Subject: Gearbox for our casement window locks

Hello,

We make uPVC casement windows and need a new espagnolette gearbox, the centre unit that the handle works in the edge of the sash. We need 300,000 a year and aim to pay under 4 euros each.

One quarter turn of the handle must do two things. Two mushroom heads close on a striker centred on the handle, one from each side, and two shootbolt extensions move outward to the sash corners. Each must travel at least 14 mm. The handle should stop within 5 degrees of square at both ends. It has its own latch.

These parts stay as they are:
- Handle: 7 mm square spindle, 22 mm behind the sash face, with M5 screws at 43 mm centres.
- Sash groove: a step 16 mm wide and 2.5 mm deep for the face plate. Behind it, a body 12 mm wide may reach 12.5 mm from the sash face. At the handle we can rout a pocket 65 mm long and 33 mm deep, also 12 mm wide.
- Striker: heads 7 mm across on 5 mm necks, tops 7.7 mm above the sash face, necks 32 to 37 mm apart when locked.
- Extensions: ends 8 mm wide and 4 mm thick, with 0.5 mm teeth at 1.5 mm pitch on both edges. The fitter drops them in at any tooth.
- Fixing: 4 mm countersunk window screws with 7 mm heads.

Fitters must be able to shift the gasket pressure by at least 0.8 mm either way with a 3 mm hexagon key.

People force handles, so the unit must stand 10 N m with a bolt jammed. The two heads together must hold 3 kN across the sash without breaking. We ask for 20,000 cycles and 240 hours of salt spray, as many windows go to the coast. Please keep it under 300 g.

Regards,
Purchasing, window hardware

---

## What the handle has to deliver

The worst turning load is 10 N m with one bolt or head jammed, when the whole force may pass through one branch of the mechanism. The worst locking load is 1.5 kN on each head, across the sash. The heads must close while the extensions open, so something has to reverse the motion inside a body 12 mm wide and 12.5 mm deep.

## From a quarter turn to a straight push

A crank pin in a slotted bar is the simplest drive. For a 16.5 mm stroke it needs an 11.7 mm arm, and the pin moves 3.4 mm in and out during the turn. All the force rubs along one line in that slot. A toothed quadrant and rack spread the wear over four teeth and give the same force throughout, so I take those.

The pitch radius is 10.5 mm, which gives 10.5 × π/2 = 16.5 mm of stroke. At 10 N m the rack force is 10 / 0.0105 = 952 N.

## Reversing inside the groove

A second rack on the far side of the quadrant would move the other way. Its pitch line would lie 22 + 10.5 = 32.5 mm behind the face, and its body would break through the 33 mm pocket. A rocking lever between two bars fails too: with their middle planes 6.8 mm apart, its 3.4 mm arms cannot give 16.5 mm.

A small pinion between two facing ladders has no such limit. The depth adds up as follows: face plate 2, play 0.1, front strip 2, gap 4.8, back strip 2, play 0.1 and housing wall 1, which makes 12.0 mm. Front strips carry the heads and back strips carry the extensions. The drive rack takes the left front strip and the right back strip with it. One wheel on each side, 64.5 mm from the spindle, drives the other strip backward.

The wheel has four teeth on a 3 mm pitch radius. Six teeth would bring the pitch down to 3.1 mm. With rungs 2 mm wide, the windows would then be only 1.1 mm long, too narrow to punch through 2 mm strip. Four teeth give 2.7 mm windows.

## Strips that are also racks

The price aim decides this. Separate racks riveted to bars would add four pieces and their joints, whereas a progressive die pierces the ladders with the rest of the strip. The strips are 2 mm S355 steel, 9.6 mm wide, zinc plated. The die needs rungs at least as wide as the strip is thick, hence 2 mm for both.

A rung spans 5.2 mm. With 952 N spread along it and its ends built in, the stress is 952 × 5.2 / 12 / 1.33 = 310 MPa, against 355 at yield. The tooth covers only the middle 4.4 mm of the span, which raises this to about 355 MPa, right at yield. This is the tightest place in the gear train.

One cam slider serves both ends, and so does one coupling. The face plate is also 2 mm S355 strip. Its middle is set back 0.5 mm, so that its back sits on the 2.5 mm step while its ends lie flush with the sash.

## Two kinds of powder steel

Put all 952 N on the tip of one follower tooth, 3.3 mm above a root 2.66 mm thick and 4.6 mm wide. The stress is 580 MPa, below the 750 or so at which hardened sintered steel breaks, though the root's notch factor has yet to be worked in. Follower and drive rack are therefore pressed and sintered, which suits the price. Pressing wants straight walls and few levels, and the 13 mm hub leaves 1.5 mm of metal at the corners of the square.

The same sum for a reversing wheel gives 940 MPa, too much for pressed powder. The wheels are metal-injection-moulded in 42CrMo4 and hardened. Their teeth lie along the mould's pull.

## A housing that carries bearings

Both ladders push a wheel the same way, so its journals share 1.9 kN. In a pressed shell of 1 mm sheet, a 3.2 mm journal would bear with 952 / 3.2 = 300 MPa. Cast bosses give about 3.05 mm of full contact and 98 MPa, about half the yield of cast zinc.

Case and cover are therefore zinc die castings, with guides, bearings and stops in one shot. They need a degree of draft and cored holes. Pegs hold them together in the arms. In the lobe, two cold-headed steel bushes do so and also provide the M5 threads.

The housing is 193 mm long in its arms. Running it along the whole 338 mm plate would add about 145 mm × 30 mm² of zinc, or 29 g. The lobe is thinned to 7 mm beside the spindle, which saves nearly 20 g more. Without both savings the unit would come close to the 300 g limit.

The follower has two flat heels that meet the pocket's back wall. At 10 N m and about 7 mm from the axis, a heel presses with 1.4 kN on 10 mm² of zinc, or 140 MPa.

## The heads and their adjustment

Each mushroom cam is turned from S355 bar. Its neck stands 1 mm off the stem, so a turn of the key moves it 1 mm either way. A bought conical spring washer, 4.3 × 7.5 × 0.7 mm, sits under the riveted tail and holds the setting by friction.

The striker's lip bears about 2 mm above the face, 2.4 mm from the foot of the neck. The neck stress is 1500 × 2.4 / 12.3 = 293 MPa.

The plate is weaker. A 5 mm neck that stands 1 mm off centre needs a collar of at least 7 mm. Mine is 7.25 mm in a 7.5 mm slot, which leaves 4.25 mm of plate on each side. Alone, such a strip would yield at about 0.5 kN a cam. Beyond that it must lean on the wall of the groove.

## Catching the extensions

The couplings are zinc castings with serrated jaws that open toward the sash face. With the handle in the locked position they reach 16.5 mm beyond the plate, so the fitter can drop in an extension at any 1.5 mm step. In the unlocked position the plate covers them.

## Putting it together

Every piece is coated before joining. Couplings are riveted to their bars, and cams to their sliders over the washers. The greased case serves as the nest. The main bar goes in with the drive rack and a wheel, then the return bar with the other wheel, then the follower.

The cover is riveted on, and the bushes are pressed in and flared. The sliders enter from the front, each with its first window over the tooth that faces it. The face plate goes on last, and four housing lugs are staked in its notches.

## Check against the brief

- **Volume:** the processes suit 300,000 a year, but cycle times have yet to be worked out. Every piece comes off hard tooling or a bar automatic.
- **Price:** not costed, so quotes are needed before release. Pierced ladders, shared pieces and pressed powder serve it.
- **Groove and pocket:** met. The plate is 16 mm wide, the arms are 12 mm wide and reach 12 of the 12.5 mm allowed, and the lobe is 56.4 mm long and 29.5 mm deep in a pocket of 65 by 33.
- **Handle and fixing:** met. The square is 7.2 mm, 22 mm behind the face, with M5 at 43 mm and countersinks for 7 mm heads.
- **Stops:** met. The turn is 90 degrees; play in the square and the bearing adds under 3 of the 5 allowed.
- **Travel:** met as drawn. Of the 16.5 mm, play in the square, teeth, windows and bearings takes about 2, which leaves 14.5 against 14. The tolerances have to be added up.
- **Striker:** met as drawn. Heads are 7 mm, necks 5 mm, tops 7.7 mm high, and necks 33 to 35 mm apart, or about 36.5 with the play. The limit is 37, so the sum of tolerances must cover the necks too.
- **Extensions:** met. The 8.4 by 4.4 mm jaw takes the 8 by 4 mm end.
- **Adjustment:** met, with 1 mm either way against 0.8.
- **10 N m against a jam:** to be tested. On paper the rungs just reach yield, so the ladders first need a stronger steel. Beyond the housing only the groove steadies the bars.
- **3 kN on the heads:** to be tested. Expect a lasting set beside the cam slots. Work out the groove wall's share beforehand; if it is too much for the wall, the plate must be strengthened.
- **20,000 cycles:** to be tested. The rungs are not hardened and rely on grease.
- **240 hours of salt spray:** to be tested.
- **Mass:** met, at about 250 g of 300 by estimate.

Some weak spots stay open. The rack can be driven backward, so the handle's latch keeps the window locked. A four-toothed wheel passes less force for a moment at each change of tooth; a 10 N m jam there is still to be calculated. The plate is staked at only four places, so a straight outward pull on the heads bows it; more lugs would stiffen it. The staked lugs stand 0.6 mm proud, so the buyer must be asked what gap the frame leaves. In a groove with a step only 2 mm deep, the plate would stand 0.5 mm proud.

design.py (build123d, millimetres) builds the pieces and their assembly, and ends with product, the parts list, where each made piece names the folder of its shop programs. Its other words: bodies: what moves as one, the first standing still; joins: how the copies of a body hold; joints: a tree, each at 0 in the pose drawn; holds_by: the pair that keeps a setting, or hand, or load; flexible: thin and springy; stops: copies that meet at the end of a range; couples: gears, screws, belts and cables; order: each copy with the way it comes from, and how far; show: about six seconds of the product at work; stands: false if it is held, hung or bolted down; mounted: what a wall, door or bench holds; set: formed after fitting; part_of: the larger machine; yearly: how many are made in a year; spec: the ratings, loads, sizes and flows of such a product.

FILE: design.py
"""Shootbolt espagnolette gearbox for a casement window, unlocked.

The follower moves the drive rack, which takes the left cam slider and the main bar (right coupling)
with it. One wheel reverses the left slider to the return bar (left coupling), the other the main bar
to the right slider, so the cams close while the couplings extend.
"""
from functools import cache
from math import acos, cos, degrees, pi, radians, sin, tan

from build123d import *


# x runs along the bar from the spindle, y back from the face; pieces are built about z = 0.
# Face plate, for the 16 x 2.5 step of the eurogroove
PLATE_L, PLATE_W, PLATE_T, PLATE_CORNER, PLATE_BEND = 338, 16, 2, 5, 2
JOG, JOG_X, JOG_ANGLE = 0.5, 32.5, 8  # the middle is set back no deeper than the step allows
CAM_SLOT_X, CAM_SLOT_L, CAM_SLOT_W, CAM_SLOT_R = 25, 29, 7.5, 2
SHORT_SLOT_X, SHORT_SLOT_L, SHORT_SLOT_W, SHORT_SLOT_R = 70.5, 11.5, 2.5, 0.5
FIXING_X, FIXING_D, FIXING_SINK = 94, 4.6, 7  # for 4 mm window screws with 7 mm countersunk heads
NOTCH_X, NOTCH_W, NOTCH_H = 50, 4.6, 3.2

# Handle: 7 mm square spindle, M5 screws at 43 centres
BACKSET, SQUARE, SQUARE_R, SCREW_X, SCREW_D = 22, 7.2, 0.3, 21.5, 5
TURN = 90

# Housing, for the 12 x 12 channel of the eurogroove
ARM_X, ARM_Y, HALF_H, WALL, DRAFT = 96.5, 12, 6, 1, 1
LOBE_X, LOBE_R, EAR_H, STEP_Y = 28.2, 13, 3.5, 14.5
LOBE_Y = 29.5  # deep enough for a hub with 1.5 of powder metal round its square
BOSS_D, BOSS_NECK, RIB_T, RIB_X, RIB_Y, RECESS_DRAFT = 15, 9, 1.4, 14, 16, 3
BLEND = 0.3  # inside corners of the castings
NOSE_X, NOSE_H = 98.5, 4.5
GROOVE_X, GROOVE_Y, GROOVE_W, GROOVE_H = 75.5, 5, 1.2, 0.3
LUG_W = 4.4  # as cast; the lugs are tongues of the side walls, so they stay within the channel
LUG_LAP = 0.6  # the staked head laps the plate and stands proud of it
PEG_X, PEG_D, PEG_HEAD, FLARE = 71, 2.2, 3.2, 0.5
BUSH_HOLE, BUSH_D, KNURL_D, LIP_D, LIP_L = 6.8, 6.7, 6.85, 5.6, 1.2  # the lip that is flared has no thread
PILLAR_X, PILLAR_L = 72, 5
GUIDE_X, GUIDE_H, STOP_L = 54, 1, 6
PLAY, ROOM = 0.1, 0.2  # a side, on the faces that carry a load and on the others
LEAD = 0.4  # chamfers that lead the pieces together
OVERRUN = 0.8  # left beyond the stroke, so that only the follower's heels stop it

# Bars and sliders
BAR_T = 2  # no thicker than a rung is wide, so that the ladders can be pierced
BAR_W, BAR_CORNER, BAR_BEND = 9.6, 1.3, 3
BAR_END, END_X, END_W = PLATE_L / 2, 135.5, 9
BAR_SLOT_X, BAR_SLOT_L, BAR_SLOT_W, EYE_X, EYE_D = 123.5, 39, 4, 121.5, 4.6
MAIN_X, RETURN_X, SLIDER_X, TAIL_X, SLIDER_JOG_X = 6.5, 43, 19, 86, 53.5
FRONT_Y = PLATE_T + PLAY + BAR_T / 2  # middle planes of the front, cam and back runs
CAM_Y = FRONT_Y + JOG
BACK_Y = ARM_Y - WALL - PLAY - BAR_T / 2

# Follower, four teeth of a twelve-tooth wheel, and its drive rack
FOLLOWER_MODULE, FOLLOWER_COUNT, FOLLOWER_TEETH, PRESSURE_ANGLE = 1.75, 12, 4, 25
ADDENDUM, DEDENDUM, ROOT_R, FOLLOWER_BACKLASH, FOLLOWER_W = 1.5, 1.8, 0.4, 0.15, 4.6
HUB_D, HUB_L, HEEL = 13, 10, 3
FOLLOWER_R, FOLLOWER_PITCH = FOLLOWER_MODULE * FOLLOWER_COUNT / 2, pi * FOLLOWER_MODULE
STROKE = FOLLOWER_R * radians(TURN)
POST_X, HOOK_X, DOG_L, DOG_W, GUSSET = 24, 11, 4, 4.8, 1.6  # the rack's dogs, in the left slider and the main bar
DOG_WINDOW_L = DOG_L + PLAY
RACK_FRONT, RACK_BACK = 6.5, BACKSET - FOLLOWER_R + ADDENDUM
RACK_START, RACK_END = -POST_X - DOG_L / 2, HOOK_X + DOG_L / 2

# Reversing wheels
WHEEL_X, WHEEL_Y, JOURNAL_D, JOURNAL_END = 64.5, (FRONT_Y + BACK_Y) / 2, 3.2, 5.9
MODULE, WHEEL_TEETH, WHEEL_TIP, WHEEL_ROOT, WHEEL_W, BACKLASH = 1.5, 4, 4.35, 2.2, 4.4, 0.3
TIP_R = 0.8  # rounded tips lead each tooth past the edge of its rung
WHEEL_R, PITCH = MODULE * WHEEL_TEETH / 2, pi * MODULE
PAD_W, PAD_H = BACK_Y - FRONT_Y - BAR_T - 2 * PLAY, HALF_H - WALL - PLAY - WHEEL_W / 2  # bearing bosses

# Ladders: each starts at the tooth that stands in it when unlocked, which times the bars
WINDOWS, WINDOW_L, WINDOW_W, WINDOW_R, DIE_ROLL = 5, PITCH - BAR_T, 5.2, 0.2, 0.3
PHASE = 1  # the first window stands past the wheel's axis, so that the stroke does not end on a change of tooth
FRONT_WINDOWS = [WHEEL_X - PHASE + k * PITCH for k in range(WINDOWS)]
BACK_WINDOWS = [WHEEL_X + PHASE - k * PITCH for k in range(WINDOWS)]

# Couplings, which slide in the 12 mm channel of the eurogroove
COUPLING_L, COUPLING_W, COUPLING_H, COUPLING_CORNER = 18.5, 11.5, 8.7, 0.5
COUPLING_X = BAR_END - COUPLING_L / 2
JAW_W, JAW_H, SERRATION, SERRATION_H, SERRATION_LAND = 8.4, 4.4, 1.5, 0.6, 0.15
STUD_X, STUD_D, STUD_HOLE, STUD_HEAD, STUD_HEAD_H = 4.5, 3, 3.2, 4.6, 0.8  # riveting swells each stud in its hole

# Mushroom cams, of the standard height of 7.7 above the face that lies flush with the sash
CAM_X, CAM_HEIGHT, HEAD_D, HEAD_RIM, HEAD_EDGE, NECK_D = 34, 7.7, 7, 2, 1, 5
HEAD_SLOPE = 15  # of the shoulder that hooks behind the striker
COLLAR_D, COLLAR_H, ECCENTRIC = 7.25, 2.2, 1
STEM_D, STEM_HOLE, STEM_BORE, STEM_HEAD, STEM_HEAD_H = 4.2, 4.3, 2.5, 5.8, 0.7  # only the hollow tail is spread
WASHER_ID, WASHER_OD, WASHER_T, WASHER_FREE, WASHER_SET = 4.3, 7.5, 0.7, 0.95, 0.8  # JIS B 1251 2H, size 4
KEY, KEY_DEPTH, PILOT_D, PILOT_DEPTH = 3.05, 2.2, 3, 2.8  # for a 3 mm hexagon key
CAM_TOP = CAM_Y - BAR_T / 2 + CAM_HEIGHT
NECK_TOP = CAM_TOP - HEAD_RIM - (HEAD_D - NECK_D) / 2 * tan(radians(HEAD_SLOPE))
GRIP = BAR_T + WASHER_SET
STEM_L = GRIP + STEM_HEAD_H * (STEM_HEAD**2 - STEM_BORE**2) / (STEM_D**2 - STEM_BORE**2)  # before it is riveted

# Centre lines of the strips
JOG_RUN = JOG / tan(radians(JOG_ANGLE))
PLATE_HALF = [(JOG_X, PLATE_T / 2 + JOG), (JOG_X + JOG_RUN, PLATE_T / 2), (PLATE_L / 2, PLATE_T / 2)]
PLATE_PATH = [(-x, y) for x, y in reversed(PLATE_HALF)] + PLATE_HALF
SLIDER_PATH = [(SLIDER_X, CAM_Y), (SLIDER_JOG_X, CAM_Y), (SLIDER_JOG_X + JOG_RUN, FRONT_Y), (TAIL_X, FRONT_Y)]
MAIN_PATH = [(MAIN_X, BACK_Y), (BAR_END, BACK_Y)]
RETURN_PATH = [(RETURN_X, BACK_Y), (BAR_END, BACK_Y)]

SIDES = (-1, 1)
FLOOR = WALL - HALF_H
UP = (Align.CENTER, Align.CENTER, Align.MIN)
DOWN = (Align.CENTER, Align.CENTER, Align.MAX)


def pair(x, *rest):
    """The same place on both sides of the middle."""
    return Locations(*[(side * x, *rest) for side in SIDES])


def strip(path, thickness, width, bend, corner):
    """A flat strip that follows a centre line, with rounded corners."""
    with BuildPart() as part:
        with BuildSketch():
            with BuildLine():
                if len(path) > 2:
                    FilletPolyline(*path, radius=bend + thickness / 2)
                else:
                    Line(*path)
            trace(line_width=thickness)
        extrude(amount=width / 2, both=True)
        across = part.edges().filter_by(Axis.Y).group_by(Axis.X)
        fillet(across[0] + across[-1], corner)
    return part.part


def make_face_plate():
    with BuildPart() as plate:
        add(strip(PLATE_PATH, PLATE_T, PLATE_W, PLATE_BEND, PLATE_CORNER))
        with BuildSketch(Plane.XZ):
            with pair(CAM_SLOT_X, 0):
                RectangleRounded(CAM_SLOT_L, CAM_SLOT_W, CAM_SLOT_R)
            with Locations((SHORT_SLOT_X, 0)):
                RectangleRounded(SHORT_SLOT_L, SHORT_SLOT_W, SHORT_SLOT_R)
            with GridLocations(2 * NOTCH_X, PLATE_W, 2, 2):
                Rectangle(NOTCH_W, 2 * NOTCH_H)
        extrude(amount=-ARM_Y, mode=Mode.SUBTRACT)
        with Locations(Plane.XZ), pair(FIXING_X, 0):
            CounterSinkHole(FIXING_D / 2, FIXING_SINK / 2, counter_sink_angle=90)
    return plate.part


def ladder(path, windows):
    """A strip with windows for a reversing wheel; it is pierced from the wheel's side, which rounds the rungs there."""
    with BuildPart() as bar:
        add(strip(path, BAR_T, BAR_W, BAR_BEND, BAR_CORNER))
        with BuildSketch(Plane.XZ):
            with Locations(*[(x, 0) for x in windows]):
                RectangleRounded(WINDOW_L, WINDOW_W, WINDOW_R)
        extrude(amount=-ARM_Y, mode=Mode.SUBTRACT)
        face = bar.faces().filter_by(Axis.Y).sort_by_distance((WHEEL_X, WHEEL_Y, 0))[0]
        fillet(face.inner_wires().edges(), DIE_ROLL)
    return bar.part


def drive_bar(path):
    """A bar that runs from a reversing wheel out to a coupling."""
    with BuildPart() as bar:
        add(ladder(path, BACK_WINDOWS))
        with BuildSketch(Plane.XZ):
            with Locations((FIXING_X - STROKE / 2, 0)):  # passes the fixing screw
                SlotCenterToCenter(STROKE + 2 * OVERRUN, FIXING_D)
            with Locations((BAR_SLOT_X, 0)):
                SlotOverall(BAR_SLOT_L, BAR_SLOT_W)
            with Locations((EYE_X, 0)):
                Circle(EYE_D / 2)
            with Locations((COUPLING_X, 0)), pair(STUD_X, 0):
                Circle(STUD_HOLE / 2)
            with Locations((BAR_END, 0)), GridLocations(0, BAR_W, 1, 2):  # the end is a little narrower
                Rectangle(2 * (BAR_END - END_X), BAR_W - END_W)
        extrude(amount=-ARM_Y, mode=Mode.SUBTRACT)
    return bar.part


def make_main_bar():
    with BuildPart() as bar:
        add(drive_bar(MAIN_PATH))
        with BuildSketch(Plane.XZ):
            with Locations((HOOK_X, 0)):
                RectangleRounded(DOG_WINDOW_L, WINDOW_W, WINDOW_R)
        extrude(amount=-ARM_Y, mode=Mode.SUBTRACT)
    return bar.part


def make_return_bar():
    return drive_bar(RETURN_PATH)


def make_cam_slider():
    with BuildPart() as slider:
        add(ladder(SLIDER_PATH, FRONT_WINDOWS))
        with BuildSketch(Plane.XZ):
            with Locations((POST_X, 0)):
                RectangleRounded(DOG_WINDOW_L, WINDOW_W, WINDOW_R)
            with Locations((CAM_X, 0)):
                Circle(STEM_HOLE / 2)
        extrude(amount=-ARM_Y, mode=Mode.SUBTRACT)
    return slider.part


def rack_outline():
    """A toothed block with a tail that lies in front of the main bar."""
    depth, slope = ADDENDUM + DEDENDUM, tan(radians(PRESSURE_ANGLE))
    with BuildSketch() as rack:
        with Locations((RACK_START, RACK_FRONT)):
            Rectangle(MAIN_X - OVERRUN - RACK_START, RACK_BACK - RACK_FRONT, align=Align.MIN)
            Rectangle(RACK_END - RACK_START, BACK_Y - BAR_T / 2 - PLAY - RACK_FRONT, align=Align.MIN)
        with Locations(*[(-k * FOLLOWER_PITCH, RACK_BACK - depth / 2) for k in range(FOLLOWER_TEETH)]):
            Trapezoid(FOLLOWER_PITCH / 2 + 2 * ADDENDUM * slope, depth, 90 - PRESSURE_ANGLE, rotation=180, mode=Mode.SUBTRACT)
        fillet([v for v in rack.vertices() if RACK_FRONT + ROOM < v.Y and v.X < MAIN_X], ROOT_R)
    return rack.sketch


def rack_dogs():
    """The post reaches forward into the left slider, with a gusset behind it; the hook reaches back into the main bar."""
    side, tip = RACK_START + DOG_L, CAM_Y - BAR_T / 2 + PLAY
    with BuildSketch() as dogs:
        Polygon((RACK_START, tip), (side, tip), (side, RACK_FRONT - GUSSET), (side + GUSSET, RACK_FRONT),
                (RACK_START, RACK_FRONT), align=None)
        with Locations((HOOK_X, BACK_Y - PLAY)):
            Rectangle(DOG_L, BAR_T)
    return dogs.sketch


def make_drive_rack():
    with BuildPart() as rack:
        extrude(rack_outline(), BAR_W / 2, both=True)
        extrude(rack_dogs(), DOG_W / 2, both=True)
    return rack.part


def involute(angle):
    return tan(angle) - angle


def gear_outline(base, root, tip, half, angles, blend):
    """A disc with involute teeth; half is a tooth's half angle on the base circle."""
    radii = [base + (tip - base) * (k / 6) ** 2 for k in range(7)]
    flank = [(r * cos(a), r * sin(a)) for r in radii for a in [half - involute(acos(base / r))]]
    with BuildSketch() as tooth:
        with BuildLine():
            Polyline((0, 0), flank[0])
            Spline(*flank)
            mirror(about=Plane.XZ)
            RadiusArc(flank[-1], (flank[-1][0], -flank[-1][1]), tip)
        make_face()
    with BuildSketch() as gear:
        Circle(root)
        for angle in angles:
            add(tooth.sketch, rotation=angle)
        corners = (gear.edges() - gear.edges().filter_by(GeomType.CIRCLE)).vertices()
        fillet([v for v in corners if abs(Vector(v).length - root) < 0.01], blend)
    return gear.sketch


def follower_sector():
    """The toothed quadrant with its hub; the two heels are the stops of the handle."""
    angles = [-90 - k * 360 / FOLLOWER_COUNT for k in range(FOLLOWER_TEETH)]
    angle = radians(PRESSURE_ANGLE)
    half = (FOLLOWER_PITCH / 2 - FOLLOWER_BACKLASH) / FOLLOWER_R / 2 + involute(angle)
    teeth = gear_outline(FOLLOWER_R * cos(angle), FOLLOWER_R - DEDENDUM, FOLLOWER_R + ADDENDUM, half, angles, ROOT_R)
    with BuildSketch() as sector:
        add(teeth)
        with Locations((HEEL, HEEL)):
            Rectangle(BACKSET, BACKSET, align=Align.MAX, mode=Mode.INTERSECT)
        Circle(HUB_D / 2)
    return sector.sketch


def make_follower():
    with BuildPart() as follower:
        extrude(follower_sector(), FOLLOWER_W / 2, both=True)
        Cylinder(HUB_D / 2, HUB_L)
        with BuildSketch():
            RectangleRounded(SQUARE, SQUARE, SQUARE_R)
        extrude(amount=HUB_L, both=True, mode=Mode.SUBTRACT)
    return follower.part


def make_reversing_wheel():
    """Its involutes rise from the pitch circle, which lies inside the ladders, so they push on the rungs' square faces."""
    angles = [k * 360 / WHEEL_TEETH for k in range(WHEEL_TEETH)]
    with BuildPart() as wheel:
        with BuildSketch() as teeth:
            add(gear_outline(WHEEL_R, WHEEL_ROOT, WHEEL_TIP, (WINDOW_L - BACKLASH) / WHEEL_R / 2, angles, BLEND))
            fillet([v for v in teeth.vertices() if abs(Vector(v).length - WHEEL_TIP) < 0.01], TIP_R)
        extrude(amount=WHEEL_W / 2, both=True)
        Cylinder(JOURNAL_D / 2, 2 * JOURNAL_END)
        rims = wheel.edges().filter_by(GeomType.CIRCLE).filter_by(lambda edge: edge.is_closed).sort_by(Axis.Z)
        fillet(rims[1:3], ROOM)
        ends = wheel.edges().group_by(Axis.Z)
        chamfer(ends[0] + ends[-1], LEAD)
    return wheel.part


@cache
def housing_outside():
    """The outer form that case and cover share, below their joint at z = 0."""
    front = [(x, y + PLATE_T / 2) for x, y in PLATE_PATH[1:-1]]
    nose_y = BACK_Y - BAR_T / 2 - ROOM
    with BuildPart() as outside:
        with BuildSketch() as plan:
            Polygon((-ARM_X, PLATE_T), *front, (ARM_X, PLATE_T), (ARM_X, ARM_Y), (LOBE_X, ARM_Y), (LOBE_X, LOBE_Y),
                    (-LOBE_X, LOBE_Y), (-LOBE_X, ARM_Y), (-ARM_X, ARM_Y), align=None)
            fillet(plan.vertices().group_by(Axis.Y)[-1], LOBE_R)
        extrude(amount=-HALF_H, taper=DRAFT)
        with BuildSketch():  # noses round the fixing screws
            with pair((FIXING_X + NOSE_X) / 2, (PLATE_T + nose_y) / 2):
                Rectangle(NOSE_X - FIXING_X, nose_y - PLATE_T)
        extrude(amount=-NOSE_H, taper=DRAFT)
        # The lobe is thinned beside the spindle boss, which leaves a rib at its back and at each end.
        with BuildPart(mode=Mode.SUBTRACT) as recess:
            with BuildSketch(Plane.XY.offset(-HALF_H)) as ear:
                with Locations((0, STEP_Y)):
                    Rectangle(LOBE_X - RIB_T, LOBE_Y - RIB_T - STEP_Y, align=Align.MIN)
                with Locations((0, BACKSET)):
                    Circle(BOSS_D / 2, mode=Mode.SUBTRACT)
                    Rectangle(BOSS_NECK, BOSS_D, align=(Align.CENTER, Align.MAX), mode=Mode.SUBTRACT)
                fillet(ear.vertices(), 2 * BLEND)
            extrude(amount=HALF_H - EAR_H, taper=RECESS_DRAFT)
            fillet(recess.edges().group_by(Axis.Z)[-1], BLEND)
            for plane, start in ((Plane.XZ.offset(-LOBE_Y), RIB_X), (Plane.YZ.offset(LOBE_X), RIB_Y)):
                with BuildSketch(plane):  # each rib ends in a ramp
                    Polygon((start, -HALF_H), (LOBE_Y, -HALF_H), (LOBE_Y, -EAR_H), (start + HALF_H - EAR_H, -EAR_H), align=None)
                extrude(amount=2 * RIB_T, both=True)
            mirror(about=Plane.YZ)
        with BuildSketch(Plane.XZ.offset(-GROOVE_Y)):  # three shallow grooves
            with Locations(*[(x, -HALF_H) for x in (-GROOVE_X, 0, GROOVE_X)]):
                Trapezoid(GROOVE_W, GROOVE_H, 60, align=(Align.CENTER, Align.MIN))
        extrude(amount=GROOVE_Y - ARM_Y, mode=Mode.SUBTRACT)
        with pair(SCREW_X, BACKSET, -EAR_H):  # seats of the bushes
            Cone(BUSH_HOLE / 2 + FLARE, BUSH_HOLE / 2, FLARE, align=UP, mode=Mode.SUBTRACT)
    return outside.part


def lugs(staked):
    """Two lugs that pass the notches of the face plate; staking fills the notches and spreads a head."""
    height = NOTCH_H + HALF_H - PLATE_W / 2
    head_w, head_h = NOTCH_W + 2 * LUG_LAP, height + LUG_LAP
    cast_length = (PLATE_T * NOTCH_W * height + LUG_LAP * head_w * head_h) / (LUG_W * WALL)
    forward = (Align.CENTER, Align.MAX, Align.MIN)
    with BuildPart() as part:
        with pair(NOTCH_X, PLATE_T, -HALF_H):
            Box(head_w, WALL, WALL, align=(Align.CENTER, Align.MIN, Align.MIN))  # seat of the plate
            if staked:
                Box(NOTCH_W, PLATE_T, height, align=forward)
                with Locations((0, -PLATE_T, 0)):
                    Box(head_w, LUG_LAP, head_h, align=forward)
            else:
                Box(LUG_W, cast_length, WALL, align=forward)
    return part.part


def housing_half(pad_length, staked):
    """The outer form with slideways, bearings and lugs."""
    lean = -FLOOR * tan(radians(DRAFT))
    back, block_y, block_x = ARM_Y - WALL + lean, BACK_Y - BAR_T / 2 - ROOM - lean, TAIL_X + OVERRUN + lean
    bay_x, bay_y = OVERRUN - RACK_START + lean, RACK_BACK + PLAY + lean
    channel = [(block_x, 0), (block_x, block_y), (BAR_END, block_y), (BAR_END, back), (bay_x, back), (bay_x, bay_y)]
    with BuildPart() as half:
        add(housing_outside())
        with BuildPart(mode=Mode.SUBTRACT) as room:  # channel for the bars, with a bay for the rack
            with BuildSketch():
                Polygon(*channel, *[(-x, y) for x, y in reversed(channel)], align=None)
            extrude(amount=FLOOR, taper=DRAFT)
            fillet(room.edges().group_by(Axis.Z)[0], BLEND)
        with BuildSketch(Plane.XY.offset(FLOOR)) as guide:  # behind the sliders, in front of rack and bars
            with Locations((0, (CAM_Y + BACK_Y) / 2)):
                Rectangle(2 * GUIDE_X, BACK_Y - CAM_Y - BAR_T - 2 * PLAY)
            with Locations((0, RACK_FRONT - PLAY)):
                Rectangle(2 * (RACK_END + STROKE + OVERRUN), BAR_W, align=(Align.CENTER, Align.MIN), mode=Mode.SUBTRACT)
            fillet(guide.vertices(), 2 * BLEND)
        extrude(amount=GUIDE_H, taper=RECESS_DRAFT)
        with BuildSketch(Plane.XY.offset(FLOOR)):
            with pair(WHEEL_X, WHEEL_Y):
                SlotOverall(pad_length, PAD_W)
        extrude(amount=PAD_H, taper=DRAFT)
        with pair(WHEEL_X, WHEEL_Y, FLOOR + PAD_H):
            CounterSinkHole((JOURNAL_D + PLAY) / 2, JOURNAL_D / 2 + ROOM, counter_sink_angle=90)
        with BuildPart(mode=Mode.SUBTRACT) as pocket:  # its back wall stops the follower's heels
            with Locations((0, BACKSET)):
                Cylinder(FOLLOWER_R + ADDENDUM + 2 * ROOM, FOLLOWER_W + 2 * ROOM)
            fillet(pocket.edges().filter_by(GeomType.CIRCLE), BLEND)
            with Locations((0, BACKSET, -FOLLOWER_W / 2 - ROOM)):
                Cone(HUB_D / 2, HUB_D / 2 + LEAD + PLAY, LEAD + PLAY, align=DOWN)
            split(bisect_by=Plane.XZ.offset(-BACKSET - HEEL))
        with BuildSketch():
            with Locations((0, BACKSET)):
                Circle(HUB_D / 2 + PLAY + lean)
        extrude(amount=-HALF_H, taper=DRAFT, mode=Mode.SUBTRACT)
        with pair(SCREW_X, BACKSET):
            Hole(BUSH_HOLE / 2)
        with BuildSketch(Plane.XZ):  # way for the fixing screws
            with pair(FIXING_X, 0):
                Circle(FIXING_D / 2)
        extrude(amount=-ARM_Y, mode=Mode.SUBTRACT)
        with BuildSketch(Plane.XZ.offset(-BACK_Y)):
            with pair((FIXING_X + NOSE_X) / 2, 0):
                Rectangle(NOSE_X - FIXING_X, FIXING_D)
        extrude(amount=-ARM_Y, mode=Mode.SUBTRACT)
        add(lugs(staked))
    return half.part

def make_case(staked=True):
    peg_stock = FLARE * ((PEG_HEAD / PEG_D) ** 2 + PEG_HEAD / PEG_D - 2) / 3
    with BuildPart() as case:
        add(housing_half(2 * (PILLAR_X - WHEEL_X), staked))
        with BuildSketch(Plane.XY.offset(FLOOR)):  # the return bar is laid in against this stop
            with Locations((OVERRUN - RETURN_X, BACK_Y)):
                Rectangle(STOP_L, BAR_T + WALL, align=(Align.MIN, Align.CENTER))
        extrude(amount=GUIDE_H, taper=RECESS_DRAFT)
        with BuildSketch(Plane.XY.offset(FLOOR)):  # pillars between the ladders
            with pair(PILLAR_X, WHEEL_Y):
                SlotOverall(PILLAR_L, BACK_Y - FRONT_Y - BAR_T - 2 * ROOM)
        extrude(amount=-2 * FLOOR, taper=DRAFT)
        with pair(PEG_X, WHEEL_Y, -FLOOR):
            Cylinder(PEG_D / 2, WALL + (0 if staked else peg_stock + LEAD / 3), align=UP)
        if staked:
            with pair(PEG_X, WHEEL_Y, HALF_H):
                Cone(PEG_D / 2, PEG_HEAD / 2, FLARE, align=DOWN)
        else:
            chamfer(case.edges().group_by(Axis.Z)[-1], LEAD)
    return case.part


def cover_outside():
    """The outer form with the seats of the riveted pegs."""
    with BuildPart() as outside:
        add(housing_outside())
        with pair(PEG_X, WHEEL_Y, -HALF_H):
            Cone(PEG_HEAD / 2, PEG_D / 2, FLARE, align=UP, mode=Mode.SUBTRACT)
    return outside.part


def make_cover(staked=True):
    pad_length = 2 * (PILLAR_X - PILLAR_L / 2 - ROOM - WHEEL_X)  # ends clear of the pillars of the case
    with BuildPart() as cover:
        add(housing_half(pad_length, staked))
        add(housing_outside() - cover_outside(), mode=Mode.SUBTRACT)
        with pair(PEG_X, WHEEL_Y):
            Hole((PEG_D + PLAY) / 2)
    return cover.part


def make_screw_bush(staked=True):
    """Tapped for a handle screw. Its knurl bites the case, and its lip is flared over the cover."""
    rim, knurl, shank, lip, bore = BUSH_HOLE / 2 + FLARE, KNURL_D / 2, BUSH_D / 2, LIP_D / 2, SCREW_D / 2
    spread = rim - shank if staked else 0
    with BuildPart() as bush:
        with BuildSketch(Plane.XZ):
            Polygon((bore, -EAR_H), (rim, -EAR_H), (knurl, rim - knurl - EAR_H), (knurl, -LEAD), (shank, 0),
                    (shank, EAR_H + shank - rim), (shank + spread, EAR_H), (lip + spread, EAR_H), (lip, EAR_H + shank - rim),
                    (lip, EAR_H - LIP_L), (bore, EAR_H - LIP_L - lip + bore), align=None)
        revolve(axis=Axis.Z)
    return bush.part


def coupling_outside():
    """A block below z = 0 with the serrated jaw that takes the shootbolt extension."""
    flank, count = (SERRATION - 2 * SERRATION_LAND) / 2, int(COUPLING_L / SERRATION) + 2
    tooth = [(0, 0), (SERRATION_LAND, 0), (SERRATION_LAND + flank, SERRATION_H), (SERRATION - flank, SERRATION_H)]
    wall = [((k - count / 2) * SERRATION + u, v - JAW_W / 2) for k in range(count) for u, v in tooth]
    with BuildPart() as outside:
        with BuildSketch():
            RectangleRounded(COUPLING_L, COUPLING_W, COUPLING_CORNER)
        extrude(amount=-COUPLING_H, taper=DRAFT)
        with BuildSketch(Plane.XY.offset(-COUPLING_H)):
            Polygon(*wall, *[(x, -y) for x, y in reversed(wall)], align=None)
        extrude(amount=JAW_H, taper=DRAFT, mode=Mode.SUBTRACT)
    return outside.part


def make_coupling(staked=True):
    with BuildPart() as coupling:
        add(coupling_outside())
        Box(COUPLING_L, END_W + 2 * ROOM, BAR_T, align=DOWN, mode=Mode.SUBTRACT)
        with pair(STUD_X, 0):
            if staked:
                Cylinder(STUD_HOLE / 2, BAR_T, align=DOWN)
                Cylinder(STUD_HEAD / 2, STUD_HEAD_H, align=UP)
            else:
                with Locations((0, 0, -BAR_T)):
                    Cylinder(STUD_D / 2, (BAR_T * STUD_HOLE**2 + STUD_HEAD_H * STUD_HEAD**2) / STUD_D**2, align=UP)
    return coupling.part


def make_mushroom_cam(staked=True):
    """The collar slides in the slot of the face plate and bears on its edges; neck and head stand off its axis."""
    head, neck = HEAD_D / 2, NECK_D / 2
    with BuildPart() as cam:
        with BuildSketch(Plane.XZ):
            with Locations((ECCENTRIC, 0)):
                Polygon((0, COLLAR_H), (neck, COLLAR_H), (neck, NECK_TOP), (head, CAM_TOP - HEAD_RIM),
                        (head, CAM_TOP), (0, CAM_TOP), align=None)
        revolve(axis=Axis((ECCENTRIC, 0, 0), (0, 0, 1)))
        fillet(cam.edges().group_by(Axis.Z)[-1], HEAD_EDGE)
        Cylinder(COLLAR_D / 2, COLLAR_H, align=UP)
        Cylinder(STEM_D / 2, GRIP if staked else STEM_L, align=DOWN)
        with Locations((0, 0, -GRIP)):
            if staked:
                Cylinder(STEM_HEAD / 2, STEM_HEAD_H, align=DOWN)
            Cylinder(STEM_BORE / 2, STEM_L, align=DOWN, mode=Mode.SUBTRACT)
        with BuildSketch(Plane.XY.offset(CAM_TOP)):
            with Locations((ECCENTRIC, 0)):
                RegularPolygon(KEY / 2, 6, major_radius=False)
        extrude(amount=-KEY_DEPTH, mode=Mode.SUBTRACT)
        with Locations((ECCENTRIC, 0, CAM_TOP)):
            Hole(PILOT_D / 2, PILOT_DEPTH)
    return cam.part


def make_spring_washer():
    """Drawn free; the cam's tail presses it down to its set height."""
    inner, outer = WASHER_ID / 2, WASHER_OD / 2
    with BuildPart() as washer:
        with BuildSketch(Plane.XZ):
            Polygon((outer, 0), (outer, WASHER_T), (inner, WASHER_FREE), (inner, WASHER_FREE - WASHER_T), align=None)
        revolve(axis=Axis.Z)
    return washer.part


MID = PLATE_W / 2
RIGHT, LEFT = Pos(0, 0, MID), Pos(0, 0, MID) * Rot(0, 180, 0)
CAM_SEAT = Pos(CAM_X, CAM_Y - BAR_T / 2, 0) * Rot(90, 0, 180)
WASHER_SEAT = Pos(CAM_X, CAM_Y + BAR_T / 2, 0) * Rot(-90, 0, 0)
COUPLING_SEAT = Pos(COUPLING_X, BACK_Y + BAR_T / 2, 0) * Rot(-90, 0, 0)

if __name__ == "__main__":
    wheel, coupling, cam = make_reversing_wheel(), make_coupling(), make_mushroom_cam()
    slider, bush, washer = make_cam_slider(), make_screw_bush(), make_spring_washer()
    assembly = Compound(children=[
        RIGHT * make_face_plate(),  # Face plate-1
        RIGHT * make_case(),  # Case-1
        LEFT * make_cover(),  # Cover-1
        Pos(0, BACKSET, MID) * make_follower(),  # Follower-1
        RIGHT * make_drive_rack(),  # Drive rack-1
        RIGHT * make_main_bar(),  # Main bar-1
        LEFT * make_return_bar(),  # Return bar-1
        *[end * slider for end in (LEFT, RIGHT)],  # Cam slider
        *[Pos(side * WHEEL_X, WHEEL_Y, MID) * Rot(0, 0, -side * degrees(PHASE / WHEEL_R)) * wheel for side in SIDES],  # Reversing wheel
        *[end * COUPLING_SEAT * coupling for end in (LEFT, RIGHT)],  # Coupling
        *[end * CAM_SEAT * cam for end in (LEFT, RIGHT)],  # Mushroom cam
        *[end * WASHER_SEAT * washer for end in (LEFT, RIGHT)],  # Spring washer
        *[Pos(side * SCREW_X, BACKSET, MID) * bush for side in SIDES],  # Screw bush
    ])

X, Y, Z, FRONT = [1, 0, 0], [0, 1, 0], [0, 0, 1], [0, -1, 0]
OLIVE = "#55523d steel"  # olive passivation, on zinc plate and on the zinc castings alike
BLACK = "#262626 steel"  # black zinc flake
STRIP_STEEL = "structural steel S355"
CAM_STEEL = "structural steel S355"  # bright bar; unleaded, since the tail is riveted
CAM_RATING = 3000  # newtons on the pair in a break-in test, from the striker on their necks
LIP_Y = -2  # where the lip of the striker bears

product = {
    "name": "Shootbolt espagnolette gearbox",
    "yearly": 300000,
    "pieces": {
        "Face plate": {"folder": "face_plate", "material": STRIP_STEEL, "finish": OLIVE},
        "Case": {"folder": "case", "material": "zinc", "finish": OLIVE, "set": True},
        "Cover": {"folder": "cover", "material": "zinc", "finish": OLIVE, "set": True},
        "Follower": {"folder": "follower", "material": "sintered steel", "finish": BLACK},
        "Drive rack": {"folder": "drive_rack", "material": "sintered steel", "finish": BLACK},
        "Main bar": {"folder": "main_bar", "material": STRIP_STEEL, "finish": OLIVE},
        "Return bar": {"folder": "return_bar", "material": STRIP_STEEL, "finish": OLIVE},
        "Cam slider": {"folder": "cam_slider", "material": STRIP_STEEL, "finish": OLIVE},
        "Reversing wheel": {"folder": "reversing_wheel", "material": "alloy steel 42CrMo4", "finish": "zinc steel"},
        "Coupling": {"folder": "coupling", "material": "zinc", "finish": OLIVE, "set": True},
        "Mushroom cam": {"folder": "mushroom_cam", "material": CAM_STEEL, "finish": "zinc steel", "set": True},
        "Screw bush": {"folder": "screw_bush", "material": "cold-heading steel C10C", "finish": "zinc steel", "set": True},
        "Spring washer": {"bought": "conical spring washer JIS B 1251 2H, 4.3 x 7.5 x 0.7, zinc flake", "material": "spring steel",
                          "finish": "zinc steel", "flexible": True},
    },
    "bodies": {
        "housing": ["Face plate-1", "Case-1", "Cover-1", "Screw bush-1", "Screw bush-2"],
        "follower": ["Follower-1"],
        "main bar": ["Main bar-1", "Coupling-2", "Drive rack-1", "Cam slider-1", "Spring washer-1"],
        "return bar": ["Return bar-1", "Coupling-1"],
        "cam slider": ["Cam slider-2", "Spring washer-2"],
        "left wheel": ["Reversing wheel-1"],
        "right wheel": ["Reversing wheel-2"],
        "left cam": ["Mushroom cam-1"],
        "right cam": ["Mushroom cam-2"],
    },
    "joins": [
        ["Case-1", "Cover-1", "stake"],
        ["Case-1", "Face plate-1", "stake"],
        ["Cover-1", "Face plate-1", "stake"],
        *[[f"Screw bush-{n}", "Case-1", "press"] for n in (1, 2)],
        *[[f"Screw bush-{n}", "Cover-1", "stake"] for n in (1, 2)],
        ["Coupling-1", "Return bar-1", "stake"],
        ["Coupling-2", "Main bar-1", "stake"],
    ],
    "joints": [
        {"name": "handle", "type": "hinge", "on": "housing", "moves": "follower", "at": [0, BACKSET, MID], "axis": Z, "range": [0, TURN], "holds_by": "hand"},
        {"name": "main", "type": "slide", "on": "housing", "moves": "main bar", "at": [0, BACK_Y, MID], "axis": X, "range": [0, STROKE]},
        {"name": "left wheel", "type": "hinge", "on": "housing", "moves": "left wheel", "at": [-WHEEL_X, WHEEL_Y, MID], "axis": Z},
        {"name": "right wheel", "type": "hinge", "on": "housing", "moves": "right wheel", "at": [WHEEL_X, WHEEL_Y, MID], "axis": Z},
        {"name": "return", "type": "slide", "on": "housing", "moves": "return bar", "at": [-WHEEL_X, BACK_Y, MID], "axis": X, "range": [-STROKE, 0]},
        {"name": "slider", "type": "slide", "on": "housing", "moves": "cam slider", "at": [WHEEL_X, FRONT_Y, MID], "axis": X, "range": [-STROKE, 0]},
        # Each cam is riveted to its slider over a spring washer, and is set with a hexagon key.
        {"name": "left cam", "type": "hinge", "on": "main bar", "moves": "left cam", "at": [-CAM_X, CAM_Y, MID], "axis": Y, "holds_by": ["Mushroom cam-1", "Spring washer-1"]},
        {"name": "right cam", "type": "hinge", "on": "cam slider", "moves": "right cam", "at": [CAM_X, CAM_Y, MID], "axis": Y, "holds_by": ["Mushroom cam-2", "Spring washer-2"]},
    ],
    "stops": [{"joint": "handle", "at": at, "between": ["Follower-1", "Case-1"]} for at in (0, TURN)],
    "couples": [
        {"follows": "main", "drive": "handle", "ratio": radians(FOLLOWER_R), "between": ["Drive rack-1", "Follower-1"]},
        {"follows": "left wheel", "drive": "main", "ratio": degrees(1 / WHEEL_R), "between": ["Reversing wheel-1", "Cam slider-1"]},
        {"follows": "right wheel", "drive": "main", "ratio": -degrees(1 / WHEEL_R), "between": ["Reversing wheel-2", "Main bar-1"]},
        {"follows": "return", "drive": "left wheel", "ratio": -radians(WHEEL_R), "between": ["Return bar-1", "Reversing wheel-1"]},
        {"follows": "slider", "drive": "right wheel", "ratio": radians(WHEEL_R), "between": ["Cam slider-2", "Reversing wheel-2"]},
    ],
    # The greased case is the nest. Each wheel is hung in the end window of its bar and goes in with it.
    "order": [
        {"put": ["Case-1"]},
        {"group": "main", "steps": [
            {"put": ["Main bar-1"]},
            {"put": ["Coupling-2", "Drive rack-1", "Reversing wheel-2"], "from": FRONT, "travel": 15}]},
        {"put": ["@main"], "from": Z, "travel": 20},
        {"group": "return", "steps": [
            {"put": ["Return bar-1"]},
            {"put": ["Coupling-1", "Reversing wheel-1"], "from": FRONT, "travel": 15}]},
        {"put": ["@return"], "from": Z, "travel": 20},
        {"put": ["Follower-1"], "from": Z, "travel": 20},
        {"put": ["Cover-1"], "from": Z, "travel": 20},
        {"put": ["Screw bush-1", "Screw bush-2"], "from": [0, 0, -1], "travel": 15},
        *[step for n in (1, 2) for step in (
            {"group": f"cam {n}", "steps": [
                {"put": [f"Cam slider-{n}"]},
                {"put": [f"Spring washer-{n}"], "from": Y, "travel": 10},
                {"put": [f"Mushroom cam-{n}"], "from": FRONT, "travel": 15}]},
            {"put": [f"@cam {n}"], "from": FRONT, "travel": 15})],
        {"put": ["Face plate-1"], "from": FRONT, "travel": 15},
    ],
    "show": [
        {"move": {"handle": TURN}, "seconds": 2},
        {"move": {"left cam": 90, "right cam": -90}, "seconds": 1},
        {"move": {"left cam": 0, "right cam": 0}, "seconds": 1},
        {"move": {"handle": 0}, "seconds": 2},
    ],
    "spec": {
        "size": [PLATE_L, None, PLATE_W],
        "grams": 250,
        "mates": [["Screw bush-1", "M5"], ["Screw bush-2", "M5"], ["Case-1", "holes 43"]],
        # The hand acts through the lever of the window handle
        "work": [{"drive": "handle", "by": "hand", "out": "return", "travel": STROKE}],
        "loads": [
            {"joint": "handle", "newton_metres": 10},
            *[{"on": f"Mushroom cam-{n}", "newtons": CAM_RATING / 2, "way": Z, "at": [side * (CAM_X - ECCENTRIC), LIP_Y, MID]}
              for n, side in enumerate(SIDES, 1)],
        ],
    },
    "stands": False,
    "mounted": ["Face plate-1"],  # by two screws, in the groove of the sash
    "part_of": "casement window",
}
